Our new robot vacuum needs a small DC gear motor to turn its right-hand side brush, which sweeps dirt from walls and corners toward the suction mouth.
It is a cheap, high-volume product, and the choice of processes and suppliers is open.

1. **Volume.** 300,000 a year.
2. **Supply.** 12 V, pulsed from the battery by the robot's main board. The board also cuts the supply when the brush stalls. Sweeping may take no more than 1.5 W.
3. **Sweeping.** At least 110 rpm at the brush against a steady drag of 0.04 N m.
4. **Tangles.** 0.2 N m at the brush to pull free of hair and carpet fringe. The gear motor must stand that torque when the brush is jammed.
5. **Brush.** It has a 5 mm square socket, 7 mm deep, and a central 2.5 mm screw. The rest of its hub can still be shaped to suit.
6. **Chassis.** Three 4 mm posts rise past the gear motor from below. Seen from above, with the brush's axis at (0, 0), they stand at (7.4, 16.7), (-31.0, 13.1) and (1.3, -13.4) mm. Their tops are 22.4, 22.4 and 26.1 mm above the lower end of the brush's square. Our 2.5 mm screws, with 3.5 mm heads, are driven from above.
7. **Space.** 52 x 50 mm in plan with all mounting points, lead apart. 60 mm high, from the lower end of the square to the highest point, lead included.
8. **Mass.** 70 g at most.
9. **Connection.** A two-way header of the PH pattern, 2.0 mm pitch. Allow at least 50 mm of lead from the motor's terminals to the plug.
10. **Life.** 500 hours of sweeping among hair and dust, with no maintenance.
11. **Replacement.** One unit, changed with a screwdriver and without adjustment.

The designer's answer:

## What a tangle asks of the drive

Two loads matter. Sweeping is 0.04 N m at 110 rpm or more, which is only 0.5 W at the brush. A tangle needs 0.2 N m, and a jammed brush loads the whole drive.

A brushless motor would outlast a brushed one, but with only two wires it needs a driver board of its own, which costs too much here. A brushed motor reaches 500 hours if its carbons do, so I take that. Driving the brush directly would need about twenty times the torque that a motor of this size gives, so there is a gearbox.

## Getting past the lower post

The post at (1.3, -13.4) decides the layout. Its near face is 11.5 mm from the brush's axis.

- **Motor in line with the brush.** A 32 mm can would cover that post, which is 13.5 mm from the axis, and hide its screw.
- **Two gear stages.** Split evenly, 27:1 is about 5.2:1 in each. With a 12-tooth pinion of module 0.5, the last wheel has a pitch radius of 15.6 mm and runs into the post. A last wheel that clears it needs a first wheel about 40 mm across, which then meets one of the posts.
- **Three stages in a straight row.** Centres of 10, 12 and 12 mm, half the can and the last wheel add up to 16 + 34 + 9.35 = 59 mm before any wall. Neither side of the space is that long, and a diagonal row no longer fits once it has walls of 1.2 mm.

I fold three stages round the motor's shaft, so that the brush's axis is only 14 mm from it. The last wheel's tip radius is 9.35 mm. The housing's lobe there has a radius of 11.8 mm at the seam, so its wall is hollowed where the post passes.

## 27:1 in three tiers

The stages are 10:30, 12:36 and 12:36. The motor idles at about 4,300 rpm and stalls at about 10 mN m. At 90% a stage the train passes 73%, so the brush gets 10 x 27 x 0.73 = 197 mN m. A ratio of 20 would give 146 mN m. A ratio of 36 would sweep at about 100 rpm.

The wheels overlap in plan, so they lie in three tiers with 0.9 mm between their faces. The motor's two screws stand square to the line toward the first gear. That keeps their heads clear of its wheel.

## Teeth and pins for 22 N

At stall the last mesh carries 0.197 N m / 9 mm = 22 N. Over a face of 3.6 mm this is 22 / (3.6 x 0.5 x 0.33) = 37 MPa at the root. Module 0.4 would raise it to 58 MPa, close to the yield of acetal.

The small pinions are shifted outward by 0.4 and 0.3 modules, which all but removes undercut, and their wheels inward by as much. Acetal and PA6 alternate along the train, so no tooth runs on its own material.

The first two gears turn on bought 2 mm needle rollers, pressed into the housing and held at the far end by the cover. The output gear has a short steel pin above its wheel and a 7 mm sintered bush below. They share the tooth's 23 N as about 13 and 10 N. Even a 5 mm round with the brush screw's 2.5 mm hole would see only 16 x 200 / (π x 5³ x 0.94) = 9 MPa in shear. Doubled by the sharp corner at the shoulder, that is still about half of acetal's yield in shear, so the square is safe.

## Keeping hair off the output

The cover surrounds the 6.9 mm shaft with 0.125 mm of gap. Two rings, 17.6 and 12.6 mm across, stand round it. The inner one reaches 1.2 mm past the shaft's shoulder, so the brush's hub needs a neck under 10 mm there. A thin skirt on the hub can run between the two rings. A felt seal would add drag and a part.

## A motor for 10 mN m

A 32 mm steel can holds a two-pole bonded ferrite ring. The three-arm rotor has twelve 0.5 mm sheets and an air gap of 0.4 mm. Each coil has 720 turns and 42 ohms. In delta the terminals see 42 x 84 / 126 = 28 ohms, so stall takes 12 / 28 = 0.43 A. At an estimated 0.025 N m an ampere, less friction, that gives the 10 mN m.

Two copper-graphite tips press on a 4.4 mm commutator, each on a bronze leaf with about 0.09 N. The leaves still press after 1.4 mm of wear. The shaft runs in two oil-soaked bushes, and a small baffle keeps the rear one's oil off the track. A ring varistor damps sparking.

The front has two M2 threads 17 mm apart. A bought motor with the same face, pilot and shaft could take its place.

## Tooling for 300,000 a year

Housing and cover are ABS, moulded with a straight pull and 0.75 degrees of draft. They part at the seam, and the housing's parting steps up under the ears. The gears are moulded too. Each compound gear has both sets of teeth in one half of its mould, so they run true to each other.

The can is drawn, and its screw threads gain length from collars extruded out of the floor. Sheets, segments, leaves and terminals are stamped. Bushes, rollers, magnet, carbons, varistor, washers, screws, plug and contacts are bought.

## The lead

Two wires are soldered to tangs on the cap, sleeved, and led across it to the plug. From tang to plug the shorter wire is about 58 mm long. There is no separate strain relief.

## Order of assembly

1. Press the front bush and magnet into the can.
2. Press the core on the shaft; add insulators and commutator; wind and solder; press on the baffle and skim the track.
3. Fit the rear bush, leaves and terminals to the cap.
4. Put the rotor in the can. Spread the brushes through two slots in the cap, lower it over the baffle and stake six tabs of the can's rim.
5. Press on the pinion. Press the pins into the housing, seat the motor and drive its screws from the gear side.
6. Grease and fit the three gears, then the cover with its four screws.
7. Solder the lead and test direction, current and noise.

In the robot, the brush's screw, three chassis screws and one plug release the unit.

## Check against the brief

- **Sweeping speed:** to be tested. The motor gives 40 / (27 x 0.73) = 2.0 mN m plus 0.75 of friction, at 0.11 A. It runs at 3,400 rpm and the brush at 126 rpm. With the winding 60 °C warmer the brush falls to about 115 rpm, before any voltage drop at the carbons. About 0.4 V there takes it below 110 rpm, which a winding of lower resistance must make up.
- **Supply and power:** to be tested. The motor is wound for 12 V, and 12 x 0.11 = 1.3 W leaves little for extra friction. The test must use the board's pulsed supply.
- **Tangle torque:** missed, narrowly when cold at 0.197 N m, and clearly at about 0.16 N m with the winding 60 °C warmer. A longer core, wound for the same speed, is the remedy, with 7 mm of height and 8 g in hand.
- **Strength when jammed:** to be tested. The nylon pinion in the last mesh sees about the same stress as its wheel, and moist PA6 has little to spare. The longer core would raise the cold stall to about 0.25 N m and the root to 47 MPa, so the last mesh must be widened with it. Stall also puts 5 W of heat into the motor, so the board's cut-off delay must be agreed.
- **Brush and chassis:** met in nominal size, with seats at 22.4, 22.4 and 26.1 mm. The square tapers from 5.0 to 4.8 mm, so the brush is tight only at the shoulder. The seats leave at least 0.13 mm round each post. Neither fit is shown until the buyer gives the tolerances of socket and posts. Only about 1 mm of plastic lies under each screw head.
- **Space:** met, 46.4 x 43.8 mm of 52 x 50, and about 53 mm high of 60.
- **Mass:** met by estimate, 62 g of 70.
- **Connection:** met, PH pattern with about 58 mm of lead, for at least 50.
- **Life:** to be tested. In 500 hours the track slides about 1,400 km under carbons with 1.4 mm to wear. The motor's slots are open to dust and need a cover, which isn't in the model yet.
- **Replacement:** met, with four screws, one plug and nothing to adjust.
- **Volume and cost:** the processes suit the volume; cost is not worked out.

Three weak spots remain. A side pull of about 2 N may bend a tang, so the lead must be unplugged by its plug, and the cap still needs an anchor for the wires. Spreading the brushes takes the leaves close to their elastic limit. The motor's screws have only three turns of thread. The leaves' stress and all tightening torques must be worked out before release.

design.py (build123d, millimetres) builds the pieces and their assembly, and ends with product, the parts list, where each made piece names the folder of its shop programs. Its other words: bodies: what moves as one, the first standing still; joins: how the copies of a body hold; joints: a tree, each at 0 in the pose drawn; flexible: thin and springy; couples: gears, screws, belts and cables; cables: drawn only; order: each copy with the way it comes from, and how far; show: about six seconds of the product at work; stands: false if it is held, hung or bolted down; mounted: what a wall, door or bench holds; part_of: the larger machine; in_place: wound, tied or threaded where it sits; yearly: how many are made in a year; spec: the ratings, loads, sizes and flows of such a product; drives: what moves each axis; tools: tool points with their payload. Part 1 of 2:

FILE: design.py
"""Right-hand side brush drive of a robot vacuum: a 12 V brushed motor on a 27:1 spur gearbox.

Pieces are drawn with z along the motor shaft, toward the end cap. Heights (_Z) count from
the housing's face; plan positions count from the shaft, seen from the motor's side.
"""
import math

from build123d import *


def polar(radius, angle, centre=(0, 0)):
    return (centre[0] + radius * math.cos(math.radians(angle)), centre[1] + radius * math.sin(math.radians(angle)))


def bearing(start, end):
    return math.degrees(math.atan2(end[1] - start[1], end[0] - start[0]))


def corner_angle(side_a, side_b, opposite):
    return math.degrees(math.acos((side_a**2 + side_b**2 - opposite**2) / (2 * side_a * side_b)))


def level(z):
    return Plane.XY.offset(z)


DRAFT = 0.75
LEAD_IN, ROOT_R = 0.3, 0.35
KNURL_GRIP = 0.08  # how far the knurl's ground crests bite into the core, on the diameter
PLASTIC_GRIP = 0.05  # of the plain shaft in a nylon bore
PIN_GRIP = 0.03  # of a steel pin in the housing's ABS, which bears less strain
BUSH_GRIP = 0.08  # of a bush in a moulded seat
METAL_GRIP = 0.02  # of a press fit in a reamed bore

# Gear train: 10:30, 12:36, 12:36 = 27:1
MODULE, PRESSURE_ANGLE = 0.5, 20
MOTOR_TEETH, FIRST_TEETH, PINION_TEETH, WHEEL_TEETH = 10, 30, 12, 36
FIRST_SHIFT, LATER_SHIFT = 0.4, 0.3
PINION_THINNING, WHEEL_THINNING = 0.03, 0.07  # 0.1 of backlash in each mesh
FIRST_RATIO, LATER_RATIO = FIRST_TEETH / MOTOR_TEETH, WHEEL_TEETH / PINION_TEETH
FIRST_CENTRES, LATER_CENTRES = MODULE * (MOTOR_TEETH + FIRST_TEETH) / 2, MODULE * (PINION_TEETH + WHEEL_TEETH) / 2
OUTPUT_RADIUS, OUTPUT_ANGLE = 14, 2
SECOND_ANGLE = OUTPUT_ANGLE + corner_angle(OUTPUT_RADIUS, OUTPUT_RADIUS, LATER_CENTRES)
FIRST_ANGLE = SECOND_ANGLE + corner_angle(OUTPUT_RADIUS, FIRST_CENTRES, LATER_CENTRES)
MOTOR_AT, FIRST_AT = (0, 0), polar(FIRST_CENTRES, FIRST_ANGLE)
SECOND_AT, OUTPUT_AT = polar(OUTPUT_RADIUS, SECOND_ANGLE), polar(OUTPUT_RADIUS, OUTPUT_ANGLE)
WHEEL_W, OUTPUT_W = 2, 3.6  # at stall the last teeth bear 22 N, 37 MPa at the root
WHEEL_GAP = 0.9  # between the wheels' faces; end play and rocking take 0.6 of it at most
FIRST_Z = -2.4  # motor-side face of each wheel
SECOND_Z = FIRST_Z - WHEEL_W - WHEEL_GAP
OUTPUT_Z = SECOND_Z - WHEEL_W - WHEEL_GAP
MOTOR_PINION_Z, MOTOR_PINION_W, MOTOR_PINION_FLOOR = -2.1, 4, 0.9
FIRST_LENGTH, FIRST_PINION_W, FIRST_HUB_D, SECOND_LENGTH = 8.6, 3.3, 4.2, 6.6
RIM, WEB_RECESS, FIRST_RECESS, OUTPUT_RECESS, GEAR_HUB_D = 1.3, 0.5, 0.9, 1.1, 4.6
GEAR_PLAY = 0.15  # at each end
PIN_D, PIN_LENGTH, TAIL_PIN_LENGTH, PIN_FLOOR = 2, 13.8, 7.8, 0.9  # needle rollers to DIN 5402-3, never over their length
GEAR_BORE, PIN_SEAT_D, PIN_SOCKET_D = 2.1, PIN_D - PIN_GRIP, 2.05

# Output shaft and its bearings
OUTPUT_BUSH_BORE, OUTPUT_BUSH_D, OUTPUT_BUSH_LENGTH = 7, 10, 3.5
JOURNAL_D, NECK_D, NECK_LENGTH = 6.9, 4.3, 3.3
TAIL_BORE_DEPTH = 4.1  # its floor, 0.3 from the pin's end, keeps the pin in its seat
JOURNAL_LENGTH, SQUARE, SQUARE_LENGTH, SQUARE_CORNER_R = 6.1, 5, 7, 1.1
BRUSH_PILOT_D, BRUSH_PILOT_DEPTH = 1.9, 14  # it also cores the journal
OUTPUT_WASHER_BORE, OUTPUT_WASHER_D, OUTPUT_WASHER_T = 7.2, 10, 0.5
TAIL_WASHER_BORE, TAIL_WASHER_D, TAIL_WASHER_T = 2.2, 5, 0.3

# Housing
COLLAR_D, COLLAR_BORE, COLLAR_H = 35.4, 32.5, 4
COVE_R, COVE_OFFSET = 1.03, 0.9
LOBES = [((-5, 10.4), 9.4), ((8.7, 11.3), 11.1), (OUTPUT_AT, 11.7)]
VALLEY_RADII = (7, 2.5)
SEAM_Z, EDGE_R = -9.3, 0.5
SEAM_GROWTH = -SEAM_Z * math.tan(math.radians(DRAFT))
WALL, FLOOR = 1.2, 1.4
BOSSES, BOSS_D, BOSS_NECK_R = [(-11.3, 20), (14.5, 23.1)], 5, 0.7
POSTS, POST_D = [polar(13, -68), polar(13, 176)], 4.4  # two more cover screws, inside the wall
PILOT_D, PILOT_DEPTH = 1.6, 7.8  # for 2 mm thread-forming screws
LUGS, LUG_W, LUG_Z, LUG_END_Z, LUG_EDGE_R = [(-5.6, 20.8), (8.4, 23.3)], 2.8, -7.2, -12.1, 0.3
PEG_D, PEG_H, PEG_HOLE_D = 1.05, 1.1, 1.2
EAR_W, EAR_T, EAR_HOLE_D, EAR_REACH = 7.2, 3.3, 2.8, 5
EARS = [((21.4, 17.2), 25, -1.2), ((-17, 13.6), 162, -1.2), ((15.3, -12.9), -58, 2.5)]  # hole, direction, face
EAR_BLENDS, BLEND_R = (0.4, 0.4, 0.8), 0.4
LOW_EAR_AT = EARS[2][0]
SPOT_D, SPOT_DEPTH = 4, 0.25
POST_SEAT_D, POST_SEAT_DEPTH = 4.3, 2  # takes the chassis post
RELIEF_R = POST_SEAT_D / 2 + SEAM_GROWTH
PIN_BOSS_D, TAIL_BOSS_D, RIB_T, RIB_H = 4.6, 5.6, 0.9, 2
MOTOR_PAD_D, MOTOR_PAD_Z, MOTOR_HOLE_D = 4.6, -2.7, 2.3
RIBS = [(SECOND_AT, a, 10.4) for a in (30, 90)] + [(OUTPUT_AT, a, 11) for a in (-55, 0, 55)]  # boss, direction, length
RIBS += [(post, bearing(MOTOR_AT, post), 4.2) for post in POSTS]

# Cover
BACK_Z, PLATE_Z = -12.8, -11.5
COVER_BOSS_D, SEAM_R = 5.8, 0.2
SCREW_HOLE_D, HEAD_ROOM_D, COVER_POST_D = 2.3, 4.2, 6.2
LIP_T, LIP_H, LIP_PLAY, REBATE_WALL = 0.9, 1, 0.1, 0.92
LIP_BREAK_R = 5.6
PAN_DEPTH, PAN_WALL, PAN_PINION_D, PAN_BLEND_R, PAN_EDGE_R = 0.9, 1.1, 8.4, 2, 0.8  # the plate steps out round the last stage
NOSE_D, NOSE_LIP, NOSE_HOLE_D = 12.6, 1.2, 7.15
PIN_CAP_D = 4.2
GUARD_D, GUARD_T, GUARD_H, INNER_GUARD_H = 17.6, 1, 2.6, 2  # two rings make a labyrinth with the brush's hub, against hair

# Motor can
CAN_D, CAN_LENGTH = 32, 16.5
CAN_T, CAN_CORNER_R = 0.8, 1.6
CAN_BORE = CAN_D - 2 * CAN_T
PILOT_BOSS_H, PILOT_ROOT_R = 1.7, 0.3
MOTOR_SCREW_D, MOTOR_SCREW_SPAN = 2, 17  # 500-frame face: two tapped holes 17 apart, here M2
TAP_COLLAR_D, TAP_COLLAR_Z, TAP_DRILL = 2.6, 1.3, 1.6  # extruded from the hole's own metal
MOTOR_SCREW_ANGLE = FIRST_ANGLE - 90
MOTOR_SCREWS = [polar(MOTOR_SCREW_SPAN / 2, MOTOR_SCREW_ANGLE + a) for a in (0, 180)]
KEY_ANGLE, KEY_W, KEY_DEPTH = 56, 2.8, 2
NOTCH_ANGLES = [a + half for a in (36, 77, 144) for half in (0, 180)]
TAB_W, TAB_LENGTH, TAB_BEND_R = 2.2, 1.2, 0.2
MAGNET_BORE, MAGNET_LENGTH, MAGNET_Z = 24.4, 11, CAN_T + CAN_CORNER_R
MAGNET_GRIP = 0.09
SHAFT_D, SHAFT_LENGTH, SHAFT_DOME_R = 2, 29, 0.8
SHAFT_Z = MOTOR_PINION_Z - MOTOR_PINION_W + MOTOR_PINION_FLOOR
SHAFT_FLAT, SHAFT_FLAT_LENGTH = 1.7, 3.3  # drives the pinion
SHAFT_KNURL_D = 2.16  # over the ground crests of the straight knurl under the core
BUSH_D, BUSH_BORE, BUSH_LENGTH = 5, 2.03, 2.5  # as pressed in, on a mandrel that sizes the bore
BUSH_FLANGE_D, BUSH_FLANGE_T, FLANGED_BUSH_LENGTH = 8, 0.6, 3  # the front bush stops on the can's floor

# End cap; its x axis runs through the terminals
CAP_ANGLE, CAP_Z, CAP_EDGE_R = 131, 20, 0.8
CAP_INSIDE_Z, SPIGOT_Z, SPIGOT_BORE = 18.8, 13.5, 28
NOTCH_W, NOTCH_R, NOTCH_FOOT_R = 3, 13.5, 14.6
LEDGE_Z = CAN_LENGTH - TAB_LENGTH + TAB_BEND_R
NICK_ANGLES, NICK_W, NICK_DEPTH = (-4, 176), 0.9, 0.5
REAR_BOSS_D, REAR_BOSS_H, REAR_HOLE_D = 7.7, 3.3, 2.5
REAR_BUSH_Z, BAFFLE_ROOM_D = 19.9, 6.4
RECESS_RADII, RECESS_ANGLES, RECESS_DEPTH = (7.6, 10.7), (-13, 99), 0.3
SLOT_R, SLOT_W, SLOT_ANGLES = 4.6, 1.3, (89, 136)
TERMINAL_R, LEAD_BOSS_D, LEAD_BOSS_H = 9.4, 4, 1.3
HOLDER_WALL, HOLDER_Z, NOTCH_WALL, NOTCH_BACK_R = 1.2, 15.2, 1.1, 12.9

# Rotor
AIR_GAP, SHEET_T, SHEETS, CORE_Z = 0.4, 0.5, 12, 5.2
CORE_D, CORE_H = MAGNET_BORE - 2 * AIR_GAP, SHEET_T * SHEETS
CORE_BORE = SHAFT_KNURL_D - KNURL_GRIP
CORE_HUB_D, ARM_W, SHOE_R, SHOE_ANGLE = 6, 3.8, 10.4, 106  # an arm carries 36 uWb at 1.6 T
INTERLOCK_R, INTERLOCK_D, INTERLOCK_H = 10, 1.2, 0.25  # half-sheared pegs lock the sheets into one stack
ROTOR_ANGLE = 130
LINER_T, LINER_PLAY, LINER_SKIRT, LINER_BORE = 0.6, 0.06, 2.85, 4.6
LINER_R, LINER_FLANGE, LINER_FLANGE_ANGLE, LINER_COLLAR_R, LINER_COLLAR_ANGLE = 11.1, 2.5, 25, 2.7, 40
COIL_START, COIL_R, COIL_END_BUILD, COIL_SLOT_BUILD = 3.35, 9.7, 2.4, 2.8  # 15 mm2 for 720 turns, 0.13 over the enamel: 63% fill
COMMUTATOR_D, SEGMENT_T, SEGMENT_ANGLE, SEGMENT_BEND_R = 4.4, 0.4, 106, 0.3
LEG_W, LEG_R, LEG_Z, SEGMENT_END_Z = 1, 6, 14, 18.8
HUB_BORE, HUB_FOOT_D, HUB_FLANGE_D, HUB_FLANGE_T, HUB_KEY_W, HUB_KEY_R = 2.01, 4.4, 5.2, 0.8, 0.8, 2.5
HUB_RIB_W, HUB_RIB_H = 0.3, 0.2  # between the segments, below the track
RING_D, RING_H, RING_GRIP = 6.5, 0.8, 0.05
RING_Z = LEG_Z + SEGMENT_T + SEGMENT_BEND_R
VARISTOR_BORE, VARISTOR_D, VARISTOR_T = 6.7, 10.7, 0.8
BAFFLE_D, BAFFLE_SKIRT, BAFFLE_T, BAFFLE_HUB_D = 5.6, 0.5, 0.7, 4
BAFFLE_END_Z = SEGMENT_END_Z + BAFFLE_T
WASHER_D, WASHER_BORE, WASHER_T, WASHER_GAP = 4, 2.1, 0.25, 0.05
END_PLAY = 0.3  # the spacer is pressed on to a gauge from the baffle's end, clear of the core, so the stack's height doesn't count
SPACER_D, SPACER_BORE, SPACER_LENGTH = 3.2, SHAFT_D - METAL_GRIP, 2.8
SPACER_Z = BAFFLE_END_Z - (REAR_BUSH_Z - CAN_T - BUSH_FLANGE_T - 2 * WASHER_T - END_PLAY)

# Brush gear
CARBON_LENGTH, CARBON_W, CARBON_H, CARBON_SHANK, CARBON_SHANK_H = 2, 1.6, 1.8, 1.2, 0.6
LEAF_T, LEAF_W, LEAF_BEND_R, LEAF_OVERHANG, LEAF_FOOT = 0.08, 2.4, 0.3, 1.6, 1.4
LEAF_OFFSET, BRUSH_Z = COMMUTATOR_D / 2 + CARBON_LENGTH, 17
LEAF_PRELOAD = 19  # degrees; it keeps the carbon on the track through 1.4 mm of wear
CARBON_GRIP = 0.06  # the leaf's window bites into the shank; the spring keeps the shoulder seated
TERMINAL_T, TANG_W, TANG_END_Z, TANG_HOLE_D = 0.4, 1.4, 24.9, 0.6
TERMINAL_W = 2 * LEAF_FOOT + HOLDER_WALL  # the blade ends with its holder, so the leaf's foot springs from there to the bend
TANG_EYE = TANG_END_Z - CAP_INSIDE_Z - 0.8
STAKE_W, STAKE_H = 0.3, 0.5

# Lead, with a two-way plug of the PH pattern, 2.0 mm pitch
WIRE_D, SLEEVE_D, SLEEVE_BORE, SLEEVE_Z, KNEE_R = 1.4, 2.4, 1.5, 22, 1.8
PLUG_PITCH, PLUG_LENGTH, PLUG_W, PLUG_T, PLUG_FLANGE_W, PLUG_FLANGE_L, PLUG_FLANGE_ANGLE = 2, 6.85, 4.6, 3.2, 5.8, 1.3, 65
PLUG_RIB = [(0, 0), (0.7, 0.7), (0.7, 3.4), (0.5, 3.8), (0.5, 6.4), (0, PLUG_LENGTH)]  # height and place along the plug
PLUG_RIB_W, PLUG_BUMP_R, CAVITY_W, CAVITY_T, CAVITY_DEPTH, CONTACT_LENGTH = 0.7, 0.3, 1.5, 2.1, 6.1, 5.7
PLUG_WINDOW_Z, PLUG_WINDOW_W, PLUG_WINDOW_L = CAVITY_DEPTH - 2, 1, 1.6  # for the contacts' lances
PLUG_PLANE = Plane((-36.8, 3.7, 15.5), x_dir=(-0.58, -0.27, 0.77), z_dir=(-0.81, 0.27, -0.52))
RED_TERMINAL, BLACK_TERMINAL = polar(TERMINAL_R, CAP_ANGLE + 180), polar(TERMINAL_R, CAP_ANGLE)
RED_SLEEVED = [(1.5, -8, 26.7), (-2.3, -7.7, 26.6), (-8.5, -7.9, 26.5)]
BLACK_SLEEVED = [(-5.8, 3, 26.5), (-5.5, -1, 25.6), (-6.3, -5.2, 24.6)]
RED_FREE = [(-16.4, -10.6, 26.5), (-23.2, -13.5, 26.5), (-27.4, -12.2, 26), (-31.2, -9.4, 24.4), (-30.8, -4.6, 21.5), (-31, 0.2, 21)]
BLACK_FREE = [(-10.1, -8.5, 24.3), (-18.8, -11.4, 24.3), (-24.8, -12.2, 24.4), (-27.7, -6.9, 24.5), (-31.5, -2.9, 22.8), (-32.9, 0.4, 18.3)]

AXIS_HEIGHT = COLLAR_D / 2 + SEAM_GROWTH


# Sketches

def teeth(count, shift, thinning):
    """Involute spur teeth with rounded roots; the first tooth lies on +x."""
    pitch_r, alpha = MODULE * count / 2, math.radians(PRESSURE_ANGLE)
    base_r, tip_r, root_r = pitch_r * math.cos(alpha), pitch_r + MODULE * (1 + shift), pitch_r - MODULE * (1.3 - shift)
    thickness = MODULE * (math.pi / 2 + 2 * shift * math.tan(alpha)) - thinning

    def half_angle(r):
        roll = math.acos(min(base_r / r, 1))
        return math.degrees(thickness / (2 * pitch_r) + math.tan(alpha) - alpha - math.tan(roll) + roll)

    foot_r = max(base_r, root_r + 0.3 * MODULE)
    radii = [foot_r + (tip_r - foot_r) * (k / 5) ** 1.5 for k in range(6)]
    step = 360 / count
    with BuildSketch(mode=Mode.PRIVATE) as gear:
        with BuildLine():
            for middle in (k * step for k in range(count)):
                rising = [polar(r, middle - half_angle(r)) for r in radii]
                falling = [polar(r, middle + half_angle(r)) for r in reversed(radii)]
                Spline(rising)
                ThreePointArc(rising[-1], polar(tip_r, middle), falling[0])
                Spline(falling)
                ThreePointArc(falling[-1], polar(root_r, middle + step / 2), polar(foot_r, middle + step - half_angle(foot_r)))
        make_face()
    return gear.sketch


def rim_radius(count, shift):
    return MODULE * (count / 2 - 1.3 - shift) - RIM


def sector(inner, outer, start, end):
    middle = (start + end) / 2
    with BuildSketch(mode=Mode.PRIVATE) as shape:
        with BuildLine():
            ThreePointArc(polar(outer, start), polar(outer, middle), polar(outer, end))
            Line(polar(outer, end), polar(inner, end))
            ThreePointArc(polar(inner, end), polar(inner, middle), polar(inner, start))
            Line(polar(inner, start), polar(outer, start))
        make_face()
    return shape.sketch


def case_outline(grow=0, ring_d=COLLAR_D, bosses=False, relief=0):
    """The gearbox in plan: the motor's circle and a lobe round each wheel, with blended valleys."""
    with BuildSketch(mode=Mode.PRIVATE) as outline:
        for centre, radius in LOBES:
            with Locations(centre):
                Circle(radius)
        Circle(ring_d / 2)
        for k, blend in enumerate(VALLEY_RADII):
            between = (Vector(LOBES[k][0]) + Vector(LOBES[k + 1][0])).normalized() * (COLLAR_D / 2 + 3)
            fillet(outline.vertices().sort_by_distance(between)[0], blend)
        if bosses:
            for centre in BOSSES:
                with Locations(centre):
                    Circle(BOSS_D / 2)
                fillet([v for v in outline.vertices() if abs(math.dist((v.X, v.Y), centre) - BOSS_D / 2) < 0.01
                        and any(abs(math.dist((v.X, v.Y), c) - r) < 0.01 for c, r in LOBES)], BOSS_NECK_R)
        if grow:
            offset(amount=grow)
        if relief:  # of this radius, for the chassis post under the lower ear
            with Locations(LOW_EAR_AT):
                Circle(relief, mode=Mode.SUBTRACT)
            fillet([v for v in outline.vertices() if abs(math.dist((v.X, v.Y), LOW_EAR_AT) - relief) < 0.01], 2 * ROOT_R)
    return outline.sketch


def ear_outline(centre, direction, grow=0):
    with BuildSketch(mode=Mode.PRIVATE) as outline:
        with Locations(polar(-EAR_REACH / 2, direction, centre)):
            SlotCenterToCenter(EAR_REACH, EAR_W + 2 * grow, rotation=direction)
        with Locations(polar(-EAR_REACH, direction, centre)):
            Rectangle(EAR_W, 2 * EAR_W, rotation=direction, align=(Align.MAX, Align.CENTER), mode=Mode.SUBTRACT)
    return outline.sketch


def lug_outlines():
    with BuildSketch(mode=Mode.PRIVATE) as outline:
        with Locations(*[(x, y - LUG_W / 2) for x, y in LUGS]):
            SlotCenterToCenter(LUG_W, LUG_W, rotation=90)
    return outline.sketch


def core_outline(grow=0):
    """Hub, three arms and their pole shoes; grow widens the faces that bound the slots."""
    with BuildSketch(mode=Mode.PRIVATE) as outline:
        Circle(CORE_HUB_D / 2 + grow)
        with PolarLocations(0, 3):
            Rectangle(SHOE_R + 0.5, ARM_W + 2 * grow, align=(Align.MIN, Align.CENTER))
            add(sector(SHOE_R - grow, CORE_D / 2, -SHOE_ANGLE / 2, SHOE_ANGLE / 2))
    return outline.sketch


def turned(*corners):
    """A half section in the XZ plane, from (radius, z) corners, to revolve about z."""
    with BuildSketch(mode=Mode.PRIVATE) as section:
        Polygon(*corners, align=None)
    return Plane.XZ * section.sketch


def bore_section(d, top, bottom, lead_in=LEAD_IN):
    """A through bore with a lead-in at each end."""
    r = d / 2
    return turned((0, bottom), (r + lead_in, bottom), (r, bottom + lead_in), (r, top - lead_in), (r + lead_in, top), (0, top))


def socket(d, depth, lead_in=LEAD_IN, taper=0):
    """A blind hole from z = 0 downward, with a lead-in at its mouth; a tapered one is d across half way down."""
    lean = depth / 2 * math.tan(math.radians(taper))
    with BuildPart(mode=Mode.PRIVATE) as hole:
        revolve(turned((0, -depth), (d / 2 - lean, -depth), (d / 2 + lean, -lead_in), (d / 2 + lean + lead_in, 0), (0, 0)), Axis.Z)
    return hole.part


def drafted(sketch, foot_z, top_z, angle=DRAFT, edge_r=0):
    """A plan, raised or hung from foot_z, that narrows toward top_z; edge_r rounds its end."""
    up = 1 if top_z > foot_z else -1
    with BuildPart(mode=Mode.PRIVATE) as bodies:
        for island in sketch.faces():
            with BuildPart() as body:
                extrude(level(foot_z) * island, abs(top_z - foot_z), dir=(0, 0, up))
                draft([face for face in body.faces() if abs(face.normal_at().Z) < 0.5], Plane((0, 0, foot_z), z_dir=(0, 0, up)), angle)
                if edge_r:
                    fillet(body.edges().group_by(Axis.Z)[-1 if up > 0 else 0], edge_r)
    return bodies.part


def circles(centres, d):
    with BuildSketch(mode=Mode.PRIVATE) as plan, Locations(*centres):
        Circle(d / 2)
    return plan.sketch


def foot(builder, centre, d, z):
    """The edge at which a round boss meets the floor at z."""
    on_floor = builder.edges().filter_by(GeomType.CIRCLE).filter_by_position(Axis.Z, z - 0.001, z + 0.001)
    return [edge for edge in on_floor if (edge.arc_center - Vector(*centre, z)).length + abs(edge.radius - d / 2) < 0.01]


def from_below(points, z):
    return Locations(*[Location((x, y, z), (180, 0, 0)) for x, y in points])


def from_above(points, z):
    return Locations(*[(x, y, z) for x, y in points])


# Gearbox

FIRST_BOSS_Z, SECOND_BOSS_Z = FIRST_Z - FIRST_RECESS + GEAR_PLAY, SECOND_Z + GEAR_PLAY
TAIL_BOSS_Z = OUTPUT_Z + NECK_LENGTH + TAIL_WASHER_T + GEAR_PLAY
# Centre, the boss's end and the pin's head. The first seat runs through the floor, where the motor's face closes it.
PIN_SEATS = [(FIRST_AT, FIRST_BOSS_Z, 0), (SECOND_AT, SECOND_BOSS_Z, -PIN_FLOOR)]
TAIL_SEAT = (OUTPUT_AT, TAIL_BOSS_Z, -PIN_FLOOR)
PILOT_BOSS_D = BUSH_D + 2 * CAN_T


def make_housing():
    hidden_d = COLLAR_D - 4 * EDGE_R  # the lobed body's round side lies inside the collar's cone
    with BuildPart() as housing:
        add(drafted(case_outline(SEAM_GROWTH, hidden_d, bosses=True), SEAM_Z, 0, edge_r=EDGE_R))
        # Collar, in one cone with the wall behind it
        slope = math.tan(math.radians(DRAFT))
        with BuildSketch(Plane.XZ) as collar:
            Polygon((0, SEAM_Z), (COLLAR_D / 2 + SEAM_GROWTH, SEAM_Z), (COLLAR_D / 2 - COLLAR_H * slope, COLLAR_H), (0, COLLAR_H), align=None)
            fillet(collar.vertices().group_by(Axis.Y)[-1].sort_by(Axis.X)[-1], EDGE_R)
        revolve(axis=Axis.Z)
        with BuildPart():  # cove at the collar's root
            with BuildSketch(Plane.XZ), Locations((COLLAR_D / 2, 0)):
                Polygon((-0.3, -0.3), (EDGE_R + 0.3, -0.3), (-0.3, EDGE_R + 0.3), align=None)
                with Locations((COVE_OFFSET, COVE_OFFSET)):
                    Circle(COVE_R, mode=Mode.SUBTRACT)
            revolve(axis=Axis.Z)
            extrude(case_outline(-EDGE_R - 0.1, hidden_d), COLLAR_H, both=True, mode=Mode.INTERSECT)
        # Mounting ears and locating lugs
        for (centre, direction, face_z), blend in zip(EARS, EAR_BLENDS):
            add(drafted(ear_outline(centre, direction), face_z - EAR_T, face_z, edge_r=EDGE_R))
            fillet(housing.edges(Select.NEW).group_by(Axis.Z)[-1], blend)
        add(drafted(lug_outlines(), SEAM_Z, LUG_Z, edge_r=LUG_EDGE_R))
        fillet(housing.edges(Select.NEW).group_by(Axis.Z)[-1], BLEND_R)
        # Motor seat and gear room
        revolve(turned((0, 0), (COLLAR_BORE / 2 - COLLAR_H * slope, 0), (COLLAR_BORE / 2, COLLAR_H - LEAD_IN),
                       (COLLAR_BORE / 2 + LEAD_IN, COLLAR_H), (0, COLLAR_H)), Axis.Z, mode=Mode.SUBTRACT)
        add(drafted(case_outline(SEAM_GROWTH - WALL, relief=RELIEF_R + WALL), SEAM_Z, -FLOOR, edge_r=ROOT_R), mode=Mode.SUBTRACT)
        add(drafted(case_outline(SEAM_GROWTH - REBATE_WALL, relief=RELIEF_R + REBATE_WALL), SEAM_Z, SEAM_Z + LIP_H + 0.15), mode=Mode.SUBTRACT)
        # Bosses for pins and screws, with ribs to the wall
        stands = [(centre, PIN_BOSS_D, z) for centre, z, _ in PIN_SEATS] + [(OUTPUT_AT, TAIL_BOSS_D, TAIL_BOSS_Z)]
        stands += [(centre, POST_D, SEAM_Z) for centre in POSTS] + [(centre, MOTOR_PAD_D, MOTOR_PAD_Z) for centre in MOTOR_SCREWS]
        for centre, d, z in stands:
            add(drafted(circles([centre], d), -FLOOR, z))
            fillet(foot(housing, centre, d, -FLOOR), ROOT_R)
        with BuildSketch(level(-FLOOR - RIB_H)):
            for centre, direction, length in RIBS:
                with Locations(centre):
                    Rectangle(length, RIB_T, rotation=direction, align=(Align.MIN, Align.CENTER))
        extrude(amount=RIB_H)
        for centre, z, head_z in (*PIN_SEATS, TAIL_SEAT):
            with from_below([centre], z):
                add(socket(PIN_SEAT_D, head_z - z), mode=Mode.SUBTRACT)
        with from_below(BOSSES + POSTS, SEAM_Z):
            add(socket(PILOT_D, PILOT_DEPTH, taper=DRAFT), mode=Mode.SUBTRACT)
        with from_below(LUGS, SEAM_Z):
            add(socket(PEG_HOLE_D, PEG_H + 0.2, 0.1), mode=Mode.SUBTRACT)
        # The motor's pilot and screws pass the floor
        add(socket(PILOT_BOSS_D + 0.15, FLOOR, 0.5), mode=Mode.SUBTRACT)
        with from_above(MOTOR_SCREWS, 0):
            add(socket(MOTOR_HOLE_D, -MOTOR_PAD_Z), mode=Mode.SUBTRACT)
        # Ear holes, spot-faced in front and counterbored behind
        for (centre, _, face_z), blend in zip(EARS, EAR_BLENDS):
            with from_above([centre], face_z):
                Cylinder(EAR_HOLE_D / 2, EAR_T, align=(Align.CENTER, Align.CENTER, Align.MAX), mode=Mode.SUBTRACT)
                Cylinder(SPOT_D / 2, blend, align=(Align.CENTER, Align.CENTER, Align.MIN), mode=Mode.SUBTRACT)  # the spot face runs out through the ear's blend
                add(socket(SPOT_D - 0.3, SPOT_DEPTH, 0.15), mode=Mode.SUBTRACT)
            add(drafted(circles([centre], 2 * RELIEF_R), SEAM_Z, face_z - EAR_T + POST_SEAT_DEPTH), mode=Mode.SUBTRACT)
    return housing.part


FIRST_END_Z, SECOND_END_Z = FIRST_Z - FIRST_LENGTH - GEAR_PLAY, SECOND_Z - SECOND_LENGTH - GEAR_PLAY
PAN_Z, PAN_BACK_Z = PLATE_Z - PAN_DEPTH, BACK_Z - PAN_DEPTH
NOSE_Z = PAN_Z - OUTPUT_BUSH_LENGTH - NOSE_LIP
LIP_GROWTH = SEAM_GROWTH - REBATE_WALL - LIP_PLAY


def pan_outline(grow=0):
    """The room for the output wheel and the pinion that drives it."""
    with BuildSketch(mode=Mode.PRIVATE) as outline:
        with Locations(OUTPUT_AT):
            Circle(LOBES[2][1] + LIP_GROWTH - LIP_T + grow)
        SlotCenterPoint((Vector(OUTPUT_AT) + Vector(SECOND_AT)) / 2, SECOND_AT, PAN_PINION_D + 2 * grow)
        fillet(outline.vertices().sort_by_distance((*OUTPUT_AT, 0))[:2], PAN_BLEND_R - grow)
    return outline.sketch


def guard_ring(d, foot_z, height):
    with BuildPart(mode=Mode.PRIVATE) as guard:
        add(drafted(circles([OUTPUT_AT], d), foot_z, foot_z - height))
        add(drafted(circles([OUTPUT_AT], d - 2 * GUARD_T), foot_z - height, foot_z), mode=Mode.SUBTRACT)
        fillet(guard.edges().group_by(Axis.Z)[0], LUG_EDGE_R)
    return guard.part


def make_cover():
    with BuildPart() as cover:
        add(drafted(case_outline(SEAM_GROWTH, relief=RELIEF_R), SEAM_Z, BACK_Z, edge_r=EDGE_R))
        # Screw bosses and lugs that meet those of the housing
        for outline, end_z in ((circles(BOSSES, COVER_BOSS_D), PLATE_Z), (lug_outlines(), LUG_END_Z)):
            add(drafted(outline, SEAM_Z, end_z, edge_r=LUG_EDGE_R))
            fillet(cover.edges(Select.NEW).group_by(Axis.Z)[0], BLEND_R)
        fillet(cover.faces().sort_by(Axis.Z)[-1].edges(), SEAM_R)
        with BuildPart() as pegs:
            with from_above(LUGS, SEAM_Z):
                Cylinder(PEG_D / 2, PEG_H, align=(Align.CENTER, Align.CENTER, Align.MIN))
            chamfer(pegs.edges().group_by(Axis.Z)[-1], 0.2)
        # Lip inside the seam, broken where the output wheel passes the lower ear
        with BuildPart() as lip:
            extrude(level(SEAM_Z) * case_outline(LIP_GROWTH, relief=LIP_BREAK_R), LIP_H, dir=(0, 0, 1))
            chamfer(lip.edges().group_by(Axis.Z)[-1], 0.2)
        # Gear room, with the pan round the last stage
        add(drafted(pan_outline(PAN_WALL), PLATE_Z, PAN_BACK_Z, edge_r=PAN_EDGE_R))
        add(drafted(case_outline(LIP_GROWTH - LIP_T, relief=RELIEF_R + WALL), SEAM_Z + LIP_H, PLATE_Z, edge_r=ROOT_R), mode=Mode.SUBTRACT)
        add(drafted(pan_outline(), SEAM_Z + LIP_H, PAN_Z, edge_r=ROOT_R), mode=Mode.SUBTRACT)
        # Posts and pin bosses inside; pin caps, bush nose and guard rings outside
        add(drafted(circles(POSTS, COVER_POST_D), PLATE_Z, SEAM_Z))
        for (centre, _, head_z), floor_z, boss_z in zip(PIN_SEATS, (PLATE_Z, PAN_Z), (FIRST_END_Z, SECOND_END_Z)):
            socket_z = head_z - PIN_LENGTH - 0.2
            add(drafted(circles([centre], PIN_CAP_D), floor_z, boss_z))
            add(drafted(circles([centre], PIN_CAP_D), floor_z, socket_z - PIN_FLOOR, edge_r=EDGE_R))
            with from_above([centre], boss_z):
                add(socket(PIN_SOCKET_D, boss_z - socket_z), mode=Mode.SUBTRACT)
        add(drafted(circles([OUTPUT_AT], NOSE_D), NOSE_Z, PAN_BACK_Z, -DRAFT))
        add(guard_ring(NOSE_D, NOSE_Z, INNER_GUARD_H))
        add(guard_ring(GUARD_D, PAN_BACK_Z, GUARD_H))
        with from_above([OUTPUT_AT], PAN_Z):
            add(socket(OUTPUT_BUSH_D - BUSH_GRIP, OUTPUT_BUSH_LENGTH), mode=Mode.SUBTRACT)
            add(socket(NOSE_HOLE_D, PAN_Z - NOSE_Z), mode=Mode.SUBTRACT)
        with from_above(BOSSES + POSTS, SEAM_Z):
            add(socket(SCREW_HOLE_D, SEAM_Z - PLATE_Z, 0.1, DRAFT), mode=Mode.SUBTRACT)
        add(drafted(circles(BOSSES + POSTS, HEAD_ROOM_D), BACK_Z, PLATE_Z), mode=Mode.SUBTRACT)
    return cover.part


def make_pinion():
    """A blind D bore: the flat drives it, and the floor stops it on the shaft's end."""
    depth, bore = MOTOR_PINION_W - MOTOR_PINION_FLOOR, SHAFT_D - PLASTIC_GRIP
    with BuildPart() as pinion:
        extrude(teeth(MOTOR_TEETH, FIRST_SHIFT, PINION_THINNING), -MOTOR_PINION_W)
        with BuildSketch():
            Circle(bore / 2)
            with Locations((SHAFT_FLAT - SHAFT_D / 2, 0)):
                Rectangle(SHAFT_D, SHAFT_D, align=(Align.MIN, Align.CENTER), mode=Mode.SUBTRACT)
        extrude(amount=-depth, mode=Mode.SUBTRACT)
        chamfer(pinion.faces().sort_by(Axis.Z)[-1].inner_wires()[0].edges(), LEAD_IN)
    return pinion.part


def make_first_gear():
    rim_r = rim_radius(FIRST_TEETH, FIRST_SHIFT)
    with BuildPart() as gear:
        extrude(teeth(FIRST_TEETH, -FIRST_SHIFT, WHEEL_THINNING), -WHEEL_W)
        # The hub is sunk, so that the pin's boss reaches into the wheel, and runs on past the pinion to steady it
        revolve(web_recess(GEAR_HUB_D / 2 - 0.4, rim_r, 0, -FIRST_RECESS - 0.2), Axis.Z, mode=Mode.SUBTRACT)
        Cylinder(GEAR_HUB_D / 2 + 0.5, FIRST_RECESS, align=(Align.CENTER, Align.CENTER, Align.MAX), mode=Mode.SUBTRACT)
        extrude(level(-WHEEL_W) * teeth(PINION_TEETH, LATER_SHIFT, PINION_THINNING), -FIRST_PINION_W)
        add(drafted(circles([(0, 0)], FIRST_HUB_D), -WHEEL_W - FIRST_PINION_W, -FIRST_LENGTH))
        revolve(bore_section(GEAR_BORE, -FIRST_RECESS, -FIRST_LENGTH), Axis.Z, mode=Mode.SUBTRACT)
    return gear.part


def web_recess(hub_r, rim_r, face_z, depth):
    """Cores a wheel out between hub and rim, with sloped sides and round corners."""
    lean = abs(depth) / 2
    with BuildSketch(mode=Mode.PRIVATE) as section:
        Polygon((hub_r, face_z), (hub_r + lean, face_z + depth), (rim_r - lean, face_z + depth), (rim_r, face_z), align=None)
        fillet(section.vertices().group_by(Axis.Y)[0 if depth < 0 else -1], ROOT_R)
    return Plane.XZ * section.sketch


def make_second_gear():
    rim_r = rim_radius(WHEEL_TEETH, LATER_SHIFT)
    with BuildPart() as gear:
        extrude(teeth(WHEEL_TEETH, -LATER_SHIFT, WHEEL_THINNING), -WHEEL_W)
        revolve(web_recess(GEAR_HUB_D / 2, rim_r, 0, -WEB_RECESS), Axis.Z, mode=Mode.SUBTRACT)
        revolve(web_recess(MODULE * (PINION_TEETH / 2 + 2), rim_r, -WHEEL_W, WEB_RECESS), Axis.Z, mode=Mode.SUBTRACT)
        extrude(level(-WHEEL_W) * teeth(PINION_TEETH, LATER_SHIFT, PINION_THINNING), WHEEL_W - SECOND_LENGTH)
        revolve(bore_section(GEAR_BORE, 0, -SECOND_LENGTH), Axis.Z, mode=Mode.SUBTRACT)
    return gear.part


OUTPUT_END = -OUTPUT_W - JOURNAL_LENGTH - SQUARE_LENGTH


def make_output_gear():
    rim_r, shoulder_z = rim_radius(WHEEL_TEETH, LATER_SHIFT), -OUTPUT_W - JOURNAL_LENGTH
    with BuildPart() as gear:
        extrude(teeth(WHEEL_TEETH, -LATER_SHIFT, WHEEL_THINNING), -OUTPUT_W)
        revolve(web_recess(NECK_D / 2 + 0.6, rim_r, 0, -OUTPUT_RECESS), Axis.Z, mode=Mode.SUBTRACT)
        revolve(web_recess(OUTPUT_WASHER_D / 2 - 0.4, rim_r, -OUTPUT_W, OUTPUT_RECESS), Axis.Z, mode=Mode.SUBTRACT)
        # The neck runs on a steel pin and takes the brush's thrust to its washer; the journal runs in the bush
        revolve(turned((0, NECK_LENGTH), (NECK_D / 2 - 0.05, NECK_LENGTH), (NECK_D / 2, 0), (NECK_D / 2, -OUTPUT_W), (JOURNAL_D / 2, -OUTPUT_W),
                       (JOURNAL_D / 2, shoulder_z + LEAD_IN), (JOURNAL_D / 2 - LEAD_IN, shoulder_z), (0, shoulder_z)), Axis.Z)
        with from_above([(0, 0)], NECK_LENGTH):
            add(socket(GEAR_BORE, TAIL_BORE_DEPTH, 0.2), mode=Mode.SUBTRACT)
        # 5 mm square drive for the brush, with a pilot hole for its 2.5 mm screw
        with BuildSketch(mode=Mode.PRIVATE) as square:
            RectangleRounded(SQUARE, SQUARE, SQUARE_CORNER_R)
        add(drafted(square.sketch, shoulder_z, OUTPUT_END))
        chamfer(gear.edges().group_by(Axis.Z)[0], 0.4)
        with from_below([(0, 0)], OUTPUT_END):
            add(socket(BRUSH_PILOT_D, BRUSH_PILOT_DEPTH, taper=DRAFT), mode=Mode.SUBTRACT)
    return gear.part


# Motor: stator and end cap

CAN_SCREWS = [polar(MOTOR_SCREW_SPAN / 2, MOTOR_SCREW_ANGLE - KEY_ANGLE + a) for a in (0, 180)]


def can_section(length=CAN_LENGTH, boss_h=PILOT_BOSS_H):
    """The drawn wall, floor and bush collar."""
    seat_r, boss_r, bore_r, can_r = BUSH_D / 2, PILOT_BOSS_D / 2, CAN_BORE / 2, CAN_D / 2
    with BuildSketch(mode=Mode.PRIVATE) as section:
        Polygon((seat_r, -boss_h), (boss_r, -boss_h), (boss_r, 0), (can_r, 0), (can_r, length), (bore_r, length), (bore_r, CAN_T), (seat_r, CAN_T), align=None)
        for corner, radius in (((boss_r, 0), PILOT_ROOT_R), ((seat_r, CAN_T), PILOT_ROOT_R + CAN_T), ((can_r, 0), CAN_CORNER_R + CAN_T), ((bore_r, CAN_T), CAN_CORNER_R)):
            fillet(section.vertices().sort_by_distance((*corner, 0))[0], radius)
    return Plane.XZ * section.sketch


def tap_collar():
    """With the floor, it gives a motor screw three turns of thread."""
    with BuildPart(mode=Mode.PRIVATE) as collar:
        extrude(level(CAN_T) * circles([(0, 0)], TAP_COLLAR_D), TAP_COLLAR_Z - CAN_T)
    return collar.part


def make_can(staked=True):
    """Its x axis runs through the key notch. Six tabs of the rim are staked into the end cap."""
    with BuildPart() as can:
        revolve(can_section(), Axis.Z)
        with from_above(CAN_SCREWS, 0):
            add(tap_collar())
            Hole(MOTOR_SCREW_D / 2)
        with Locations((CAN_BORE / 2, 0, CAN_LENGTH)):
            Box(4 * CAN_T, KEY_W, 2 * KEY_DEPTH, mode=Mode.SUBTRACT)
        if staked:
            root_z, pivot_r, outer = CAN_LENGTH - TAB_LENGTH, CAN_BORE / 2 - TAB_BEND_R, TAB_BEND_R + CAN_T
            straight = TAB_LENGTH - math.pi / 2 * (TAB_BEND_R + CAN_T / 2)
            with BuildPart(mode=Mode.PRIVATE) as tab:
                with BuildSketch(Plane.XZ), Locations((pivot_r - 0.04, root_z)):
                    add(sector(TAB_BEND_R, outer, 0, 90))
                    with Locations((0, TAB_BEND_R)):
                        Rectangle(straight, CAN_T, align=(Align.MAX, Align.MIN))
                extrude(amount=TAB_W / 2, both=True)
            for angle in NOTCH_ANGLES:
                with Locations(Rot(0, 0, angle - KEY_ANGLE)):
                    with Locations((CAN_BORE / 2, 0, CAN_LENGTH)):
                        Box(4 * CAN_T, TAB_W, 2 * TAB_LENGTH, mode=Mode.SUBTRACT)
                    add(tab.part)
    return can.part


def staking_notches():
    """The back of each is a ramp, down which the staking punch runs to the can's rim."""
    outer = NOTCH_R + NOTCH_W
    with BuildPart(mode=Mode.PRIVATE) as notch:
        with BuildSketch(mode=Mode.PRIVATE) as outline:
            Rectangle(outer, NOTCH_W, align=(Align.MIN, Align.CENTER))
        add(drafted(outline.sketch, CAP_Z, LEDGE_Z))
        extrude(turned((0, LEDGE_Z), (NOTCH_FOOT_R, LEDGE_Z), (NOTCH_R, CAP_Z), (0, CAP_Z)), NOTCH_W, both=True, mode=Mode.SUBTRACT)
    return [Rot(0, 0, angle - CAP_ANGLE) * notch.part for angle in NOTCH_ANGLES]


LEAF_FOOT_X = TERMINAL_R - TERMINAL_T / 2
REAR_BOSS_Z = CAP_Z + REAR_BOSS_H

def make_end_cap():
    spigot_r, rim_r = CAN_BORE / 2 - 0.04, CAN_D / 2
    with BuildPart() as cap:
        with BuildSketch(Plane.XZ) as section:
            Polygon((SPIGOT_BORE / 2 + 0.07, SPIGOT_Z), (spigot_r - LEAD_IN, SPIGOT_Z), (spigot_r, SPIGOT_Z + LEAD_IN), (spigot_r, CAN_LENGTH),
                    (rim_r, CAN_LENGTH), (rim_r - 0.06, CAP_Z), (REAR_BOSS_D / 2, CAP_Z), (REAR_BOSS_D / 2 - 0.06, REAR_BOSS_Z),
                    (0, REAR_BOSS_Z), (0, CAP_INSIDE_Z), (SPIGOT_BORE / 2, CAP_INSIDE_Z), align=None)
            for corner in ((rim_r, CAP_Z, 0), (REAR_BOSS_D / 2, REAR_BOSS_Z, 0)):
                fillet(section.vertices().sort_by_distance(corner)[0], CAP_EDGE_R)
            fillet(section.vertices().sort_by_distance((SPIGOT_BORE / 2, CAP_INSIDE_Z, 0))[0], ROOT_R)
            fillet(section.vertices().sort_by_distance((REAR_BOSS_D / 2, CAP_Z, 0))[0], BLEND_R)
        revolve(axis=Axis.Z)
        add(drafted(circles([(TERMINAL_R, 0), (-TERMINAL_R, 0)], LEAD_BOSS_D), CAP_Z, CAP_Z + LEAD_BOSS_H, edge_r=EDGE_R))
        fillet([edge for x in (TERMINAL_R, -TERMINAL_R) for edge in foot(cap, (x, 0), LEAD_BOSS_D, CAP_Z)], BLEND_R)
        # Key that enters the can's rim
        with BuildSketch(level(CAN_LENGTH)):
            Rectangle(CAN_D, KEY_W - 0.2, rotation=KEY_ANGLE - CAP_ANGLE, align=(Align.MIN, Align.CENTER))
            Circle(rim_r, mode=Mode.INTERSECT)
            Circle(spigot_r - 0.5, mode=Mode.SUBTRACT)
        extrude(amount=0.1 - KEY_DEPTH)
        # Walls behind the staking notches, and the brush holders
        with BuildSketch(mode=Mode.PRIVATE) as backs:
            for angle in NOTCH_ANGLES:
                with Locations(polar(NOTCH_BACK_R, angle - CAP_ANGLE)):
                    Rectangle(NOTCH_FOOT_R - NOTCH_BACK_R, NOTCH_W + 2 * NOTCH_WALL, rotation=angle - CAP_ANGLE, align=(Align.MIN, Align.CENTER))
        add(drafted(backs.sketch, CAP_INSIDE_Z, LEDGE_Z - NOTCH_WALL))
        slot_from, slot_to = LEAF_FOOT_X - LEAF_T, LEAF_FOOT_X + TERMINAL_T
        with BuildSketch(mode=Mode.PRIVATE) as holders, PolarLocations((slot_from + slot_to) / 2, 2):
            Rectangle(slot_to - slot_from + 2 * HOLDER_WALL, 2 * (LEAF_FOOT + HOLDER_WALL))
        add(drafted(holders.sketch, CAP_INSIDE_Z, HOLDER_Z))
        with BuildSketch(level(HOLDER_Z)), PolarLocations(0, 2), Locations((slot_from, LEAF_FOOT + 0.05)):
            Rectangle(slot_to - slot_from, 2 * LEAF_OFFSET, align=(Align.MIN, Align.MAX))
        extrude(amount=CAP_INSIDE_Z - HOLDER_Z, mode=Mode.SUBTRACT)
        with BuildSketch(Plane.XZ), GridLocations(slot_from + slot_to, 0, 2, 1), Locations((0, HOLDER_Z)):  # lead-in
            RegularPolygon((slot_to - slot_from) / 2 + LEAD_IN, 4)
        extrude(amount=LEAF_FOOT + 2 * HOLDER_WALL, both=True, mode=Mode.SUBTRACT)
        with BuildSketch(level(CAP_INSIDE_Z)), PolarLocations(TERMINAL_R, 2):
            Rectangle(TERMINAL_T, TANG_W - 0.08)
        extrude(amount=CAP_Z + LEAD_BOSS_H - CAP_INSIDE_Z, mode=Mode.SUBTRACT)
        # Staking notches and index nicks
        add(staking_notches(), mode=Mode.SUBTRACT)
        with BuildSketch(mode=Mode.PRIVATE) as nicks:
            for angle in NICK_ANGLES:
                with Locations(Location(polar(rim_r - NICK_DEPTH, angle - CAP_ANGLE), angle - CAP_ANGLE)):
                    Polygon((0, 0), (2 * NICK_DEPTH, -NICK_W), (2 * NICK_DEPTH, NICK_W), align=None)
        add(drafted(nicks.sketch, CAP_Z, CAN_LENGTH), mode=Mode.SUBTRACT)
        # Arc recesses, and the slots through which a tool spreads the brushes
        with BuildSketch(level(CAP_Z)), PolarLocations(0, 2, -CAP_ANGLE):
            add(sector(*RECESS_RADII, *RECESS_ANGLES))
        extrude(amount=-RECESS_DEPTH, mode=Mode.SUBTRACT)
        with BuildSketch(level(CAP_INSIDE_Z)), PolarLocations(0, 2, -CAP_ANGLE):
            SlotArc(Edge.make_circle(SLOT_R, start_angle=SLOT_ANGLES[0], end_angle=SLOT_ANGLES[1]), SLOT_W)
        extrude(amount=CAP_Z + BLEND_R - CAP_INSIDE_Z, mode=Mode.SUBTRACT)  # they run out through the blend at the boss's foot
        # Room for the baffle, whose cone leads the bush into its seat
        room_r, seat_r, seat_z = BAFFLE_ROOM_D / 2, (BUSH_D - BUSH_GRIP) / 2, REAR_BUSH_Z + BUSH_LENGTH
        revolve(turned((0, CAP_INSIDE_Z), (room_r, CAP_INSIDE_Z), (room_r, CAP_INSIDE_Z + LEAD_IN), (seat_r, REAR_BUSH_Z - 0.1), (seat_r, seat_z),
                       (REAR_HOLE_D / 2, seat_z), (REAR_HOLE_D / 2, REAR_BOSS_Z), (0, REAR_BOSS_Z)), Axis.Z, mode=Mode.SUBTRACT)
    return cap.part


def make_brush_arm():
    """A bronze leaf: its foot lies on the terminal, its window takes the carbon."""
    x, y = LEAF_FOOT_X, -LEAF_OFFSET
    with BuildPart() as arm:
        with BuildSketch() as section:
            Polygon((-LEAF_OVERHANG, y - LEAF_T), (x, y - LEAF_T), (x, LEAF_FOOT), (x - LEAF_T, LEAF_FOOT), (x - LEAF_T, y), (-LEAF_OVERHANG, y), align=None)
            fillet(section.vertices().sort_by_distance((x - LEAF_T, y, 0))[0], LEAF_BEND_R)
            fillet(section.vertices().sort_by_distance((x, y - LEAF_T, 0))[0], LEAF_BEND_R + LEAF_T)
        extrude(amount=LEAF_W / 2, both=True)
        with BuildSketch(Plane.XZ):
            RectangleRounded(CARBON_SHANK, CARBON_SHANK, 0.2)
        extrude(amount=2 * LEAF_OFFSET, mode=Mode.SUBTRACT)
    return arm.part


def terminal_outline():
    """Blade and solder tang; the shoulder at y = 0 seats on the inside of the cap."""
    with BuildSketch(mode=Mode.PRIVATE) as outline:
        with Locations((LEAF_FOOT, 0)):
            Rectangle(TERMINAL_W, CAP_INSIDE_Z - HOLDER_Z, align=(Align.MAX, Align.MAX))
        Rectangle(TANG_W, TANG_END_Z - CAP_INSIDE_Z, align=(Align.CENTER, Align.MIN))
        fillet(outline.vertices().group_by(Axis.Y)[-1], TANG_W / 2 - 0.1)
        fillet(outline.vertices().group_by(Axis.Y)[0], 0.3)
        with Locations((0, TANG_EYE)):
            Circle(TANG_HOLE_D / 2, mode=Mode.SUBTRACT)
    return outline.sketch


def make_terminal(staked=True):
    """Once it stands in the cap, an ear is staked out of each edge of the tang, over the boss."""
    boss_y, half = CAP_Z + LEAD_BOSS_H - CAP_INSIDE_Z, TANG_W / 2
    with BuildPart() as terminal:
        extrude(terminal_outline(), TERMINAL_T)
        if staked:
            with BuildSketch():
                Polygon((-half - STAKE_W, boss_y), (half + STAKE_W, boss_y), (half, boss_y + STAKE_H), (-half, boss_y + STAKE_H), align=None)
            extrude(amount=TERMINAL_T)
    return terminal.part


# Motor: rotor

def make_shaft():
    """Ground all over: a flat for the pinion, a knurl with a lead-in cone for the core, and a domed rear end."""
    r, knurl_r, knurl_z = SHAFT_D / 2, SHAFT_KNURL_D / 2, CORE_Z - SHAFT_Z
    with BuildPart() as shaft:
        Cylinder(r, SHAFT_LENGTH, align=(Align.CENTER, Align.CENTER, Align.MIN))
        chamfer(shaft.edges().sort_by(Axis.Z)[0], LEAD_IN)
        fillet(shaft.edges().sort_by(Axis.Z)[-1], SHAFT_DOME_R)
        revolve(turned((0, knurl_z - LEAD_IN), (r, knurl_z - LEAD_IN), (knurl_r, knurl_z), (knurl_r, knurl_z + CORE_H), (0, knurl_z + CORE_H)), Axis.Z)
        with Locations((SHAFT_FLAT - r, 0, 0)):
            Box(SHAFT_D, SHAFT_D, SHAFT_FLAT_LENGTH, align=(Align.MIN, Align.CENTER, Align.MIN), mode=Mode.SUBTRACT)
    return shaft.part


INTERLOCKS = [polar(INTERLOCK_R, a) for a in (0, 120, 240)]


def make_end_lamination():
    """The last sheet of a stack is pierced for the pegs of the one before it."""
    with BuildPart() as sheet:
        with BuildSketch() as outline:
            add(core_outline())
            fillet([v for v in outline.vertices() if v.center().length > SHOE_R - 0.01 and abs(bearing((0, 0), (v.X, v.Y)) % 120 - 60) < 59], 0.3)
            Circle(CORE_BORE / 2, mode=Mode.SUBTRACT)
            add(circles(INTERLOCKS, INTERLOCK_D), mode=Mode.SUBTRACT)
        extrude(amount=SHEET_T)
    return sheet.part


def make_lamination():
    """Three slugs are sheared half way out: a pit below, a peg above."""
    with BuildPart() as sheet:
        add(make_end_lamination())
        extrude(level(INTERLOCK_H) * circles(INTERLOCKS, INTERLOCK_D), SHEET_T)
    return sheet.part


def make_insulator():
    """Lies on one end of the core: skirts line the slots, flanges keep the coils."""
    grow = LINER_PLAY + LINER_T
    with BuildPart() as liner:
        with BuildSketch():
            add(core_outline(grow))
            Circle(LINER_R, mode=Mode.INTERSECT)
        extrude(amount=LINER_T)
        with BuildSketch():
            add(core_outline(grow))
            Circle(SHOE_R - LINER_PLAY, mode=Mode.INTERSECT)
            add(core_outline(LINER_PLAY), mode=Mode.SUBTRACT)
        extrude(amount=-LINER_SKIRT)
        with BuildSketch(level(LINER_T)), PolarLocations(0, 3):
            add(sector(LINER_COLLAR_R, LINER_COLLAR_R + LINER_T, -LINER_COLLAR_ANGLE, LINER_COLLAR_ANGLE))
            add(sector(SHOE_R - grow, SHOE_R, -LINER_FLANGE_ANGLE, LINER_FLANGE_ANGLE))
        extrude(amount=LINER_FLANGE)
        with BuildSketch():
            Circle(LINER_BORE / 2)
            Rectangle(HUB_KEY_R + 2 * LINER_PLAY, HUB_KEY_W + 2 * LINER_PLAY, align=(Align.MIN, Align.CENTER))
        extrude(amount=LINER_T, mode=Mode.SUBTRACT)
    return liner.part


def make_commutator_hub():
    """It slides on to the shaft, and is held between the core and the baffle."""
    foot_z, barrel_r, top_z = CORE_Z + CORE_H, COMMUTATOR_D / 2 - SEGMENT_T, LEG_Z + SEGMENT_T
    flange_z = LEG_Z - HUB_FLANGE_T
    with BuildPart() as hub:
        revolve(turned((0, foot_z), (HUB_FOOT_D / 2, foot_z), (HUB_FOOT_D / 2, flange_z), (HUB_FLANGE_D / 2, flange_z), (HUB_FLANGE_D / 2, top_z),
                       (barrel_r, top_z), (barrel_r, SEGMENT_END_Z), (0, SEGMENT_END_Z)), Axis.Z)
        # The key clocks the segments to the arms; a groove takes each segment's leg, and ribs keep them apart
        with BuildSketch(level(foot_z)):
            Rectangle(HUB_KEY_R, HUB_KEY_W, align=(Align.MIN, Align.CENTER))
        extrude(amount=flange_z - foot_z)
        with BuildSketch(level(LEG_Z)):
            with PolarLocations(0, 3, 60):
                Rectangle(LEG_R, LEG_W + 0.2, align=(Align.MIN, Align.CENTER))
            Circle(barrel_r, mode=Mode.SUBTRACT)
        extrude(amount=SEGMENT_T, mode=Mode.SUBTRACT)
        with BuildSketch(level(top_z)), PolarLocations(0, 3):
            Rectangle(barrel_r + HUB_RIB_H, HUB_RIB_W, align=(Align.MIN, Align.CENTER))
        extrude(amount=SEGMENT_END_Z - top_z)
        revolve(bore_section(HUB_BORE, SEGMENT_END_Z, foot_z, 0.2), Axis.Z, mode=Mode.SUBTRACT)
    return hub.part


def segment_section(leg_r=LEG_R, length=SEGMENT_END_Z - LEG_Z):
    inner, outer = COMMUTATOR_D / 2 - SEGMENT_T, COMMUTATOR_D / 2
    with BuildSketch(mode=Mode.PRIVATE) as section:
        Polygon((inner, 0), (leg_r, 0), (leg_r, SEGMENT_T), (outer, SEGMENT_T), (outer, length), (inner, length), align=None)
        fillet(section.vertices().sort_by_distance((outer, SEGMENT_T, 0))[0], SEGMENT_BEND_R)
        fillet(section.vertices().sort_by_distance((inner, 0, 0))[0], SEGMENT_BEND_R + SEGMENT_T)
    return Plane.XZ * section.sketch


def make_segment():
    """A third of the commutator, with a leg for the coil ends."""
    bend_top = SEGMENT_T + SEGMENT_BEND_R
    with BuildPart() as segment:
        revolve(segment_section(), Axis.Z)
        with BuildSketch():
            Rectangle(LEG_R, LEG_W, align=(Align.MIN, Align.CENTER))
        extrude(amount=bend_top, mode=Mode.INTERSECT)
        extrude(level(bend_top) * sector(COMMUTATOR_D / 2 - SEGMENT_T, COMMUTATOR_D / 2, -SEGMENT_ANGLE / 2, SEGMENT_ANGLE / 2),
                SEGMENT_END_Z - LEG_Z - bend_top, dir=(0, 0, 1))
    return segment.part


def make_oil_baffle():
    """Its skirt holds the segments' ends down, its rim throws oil off before it reaches them, and its cone leads the brushes on."""
    track_r, rim_r, lead_in = COMMUTATOR_D / 2, BAFFLE_D / 2, 0.1
    with BuildPart() as baffle:
        revolve(turned((0, 0), (track_r, 0), (track_r, lead_in - BAFFLE_SKIRT), (track_r + lead_in, -BAFFLE_SKIRT), (rim_r, -BAFFLE_SKIRT),
                       (rim_r, lead_in), (BAFFLE_HUB_D / 2, BAFFLE_T), (0, BAFFLE_T)), Axis.Z)
        revolve(bore_section(SHAFT_D - PLASTIC_GRIP, BAFFLE_T, 0, lead_in), Axis.Z, mode=Mode.SUBTRACT)
    return baffle.part


def ring(bore, d, length):
    with BuildPart() as part:
        with BuildSketch():
            Circle(d / 2)
            Circle(bore / 2, mode=Mode.SUBTRACT)
        extrude(amount=length)
    return part.part


def make_spacer():
    with BuildPart() as spacer:
        Cylinder(SPACER_D / 2, SPACER_LENGTH, align=(Align.CENTER, Align.CENTER, Align.MIN))
        revolve(bore_section(SPACER_BORE, SPACER_LENGTH, 0, 0.1), Axis.Z, mode=Mode.SUBTRACT)
    return spacer.part


# Bought pieces

def make_magnet():
    """A strip, cut 0.3 mm overlong and curled into the can, so that it presses on the wall; the cap's spigot stands behind it.

    It is magnetised in the can, from the key notch, with its poles in line with the carbons.
    """
    # The strip's butt joint is left out
    with BuildPart() as magnet:
        add(ring(MAGNET_BORE, CAN_BORE + MAGNET_GRIP, MAGNET_LENGTH))
        chamfer(magnet.edges().filter_by(GeomType.CIRCLE), 0.2)
    return magnet.part


def sintered_bush(bore, d, length):
    with BuildPart() as bush:
        add(ring(bore, d, length))
        chamfer(bush.edges().filter_by(GeomType.CIRCLE), 0.2)
    return bush.part


def make_motor_bush():
    """Its flange's underside is at z = 0."""
    with BuildPart() as bush:
        with Locations((0, 0, BUSH_FLANGE_T - FLANGED_BUSH_LENGTH)):
            add(sintered_bush(BUSH_BORE, BUSH_D + METAL_GRIP, FLANGED_BUSH_LENGTH))
        add(ring(BUSH_D - 1, BUSH_FLANGE_D, BUSH_FLANGE_T))
    return bush.part


def make_cap_bush():
    return sintered_bush(BUSH_BORE, BUSH_D, BUSH_LENGTH)


def make_output_bush():
    return sintered_bush(OUTPUT_BUSH_BORE, OUTPUT_BUSH_D, OUTPUT_BUSH_LENGTH)


def needle_roller(length):
    with BuildPart() as pin:
        Cylinder(PIN_D / 2, length, align=(Align.CENTER, Align.CENTER, Align.MIN))
        chamfer(pin.edges().filter_by(GeomType.CIRCLE), 0.2)
    return pin.part


def make_gear_pin():
    return needle_roller(PIN_LENGTH)


def make_tail_pin():
    return needle_roller(TAIL_PIN_LENGTH)


def make_tail_washer():
    return ring(TAIL_WASHER_BORE, TAIL_WASHER_D, TAIL_WASHER_T)


def make_commutator_ring():
    """It binds the feet of the three segments to the barrel, and bears the heat of soldering."""
    return ring(COMMUTATOR_D - RING_GRIP, RING_D, RING_H)


def make_varistor():
    return ring(VARISTOR_BORE, VARISTOR_D, VARISTOR_T)


def make_thrust_washer():
    return ring(WASHER_BORE, WASHER_D, WASHER_T)


def make_output_washer():
    return ring(OUTPUT_WASHER_BORE, OUTPUT_WASHER_D, OUTPUT_WASHER_T)
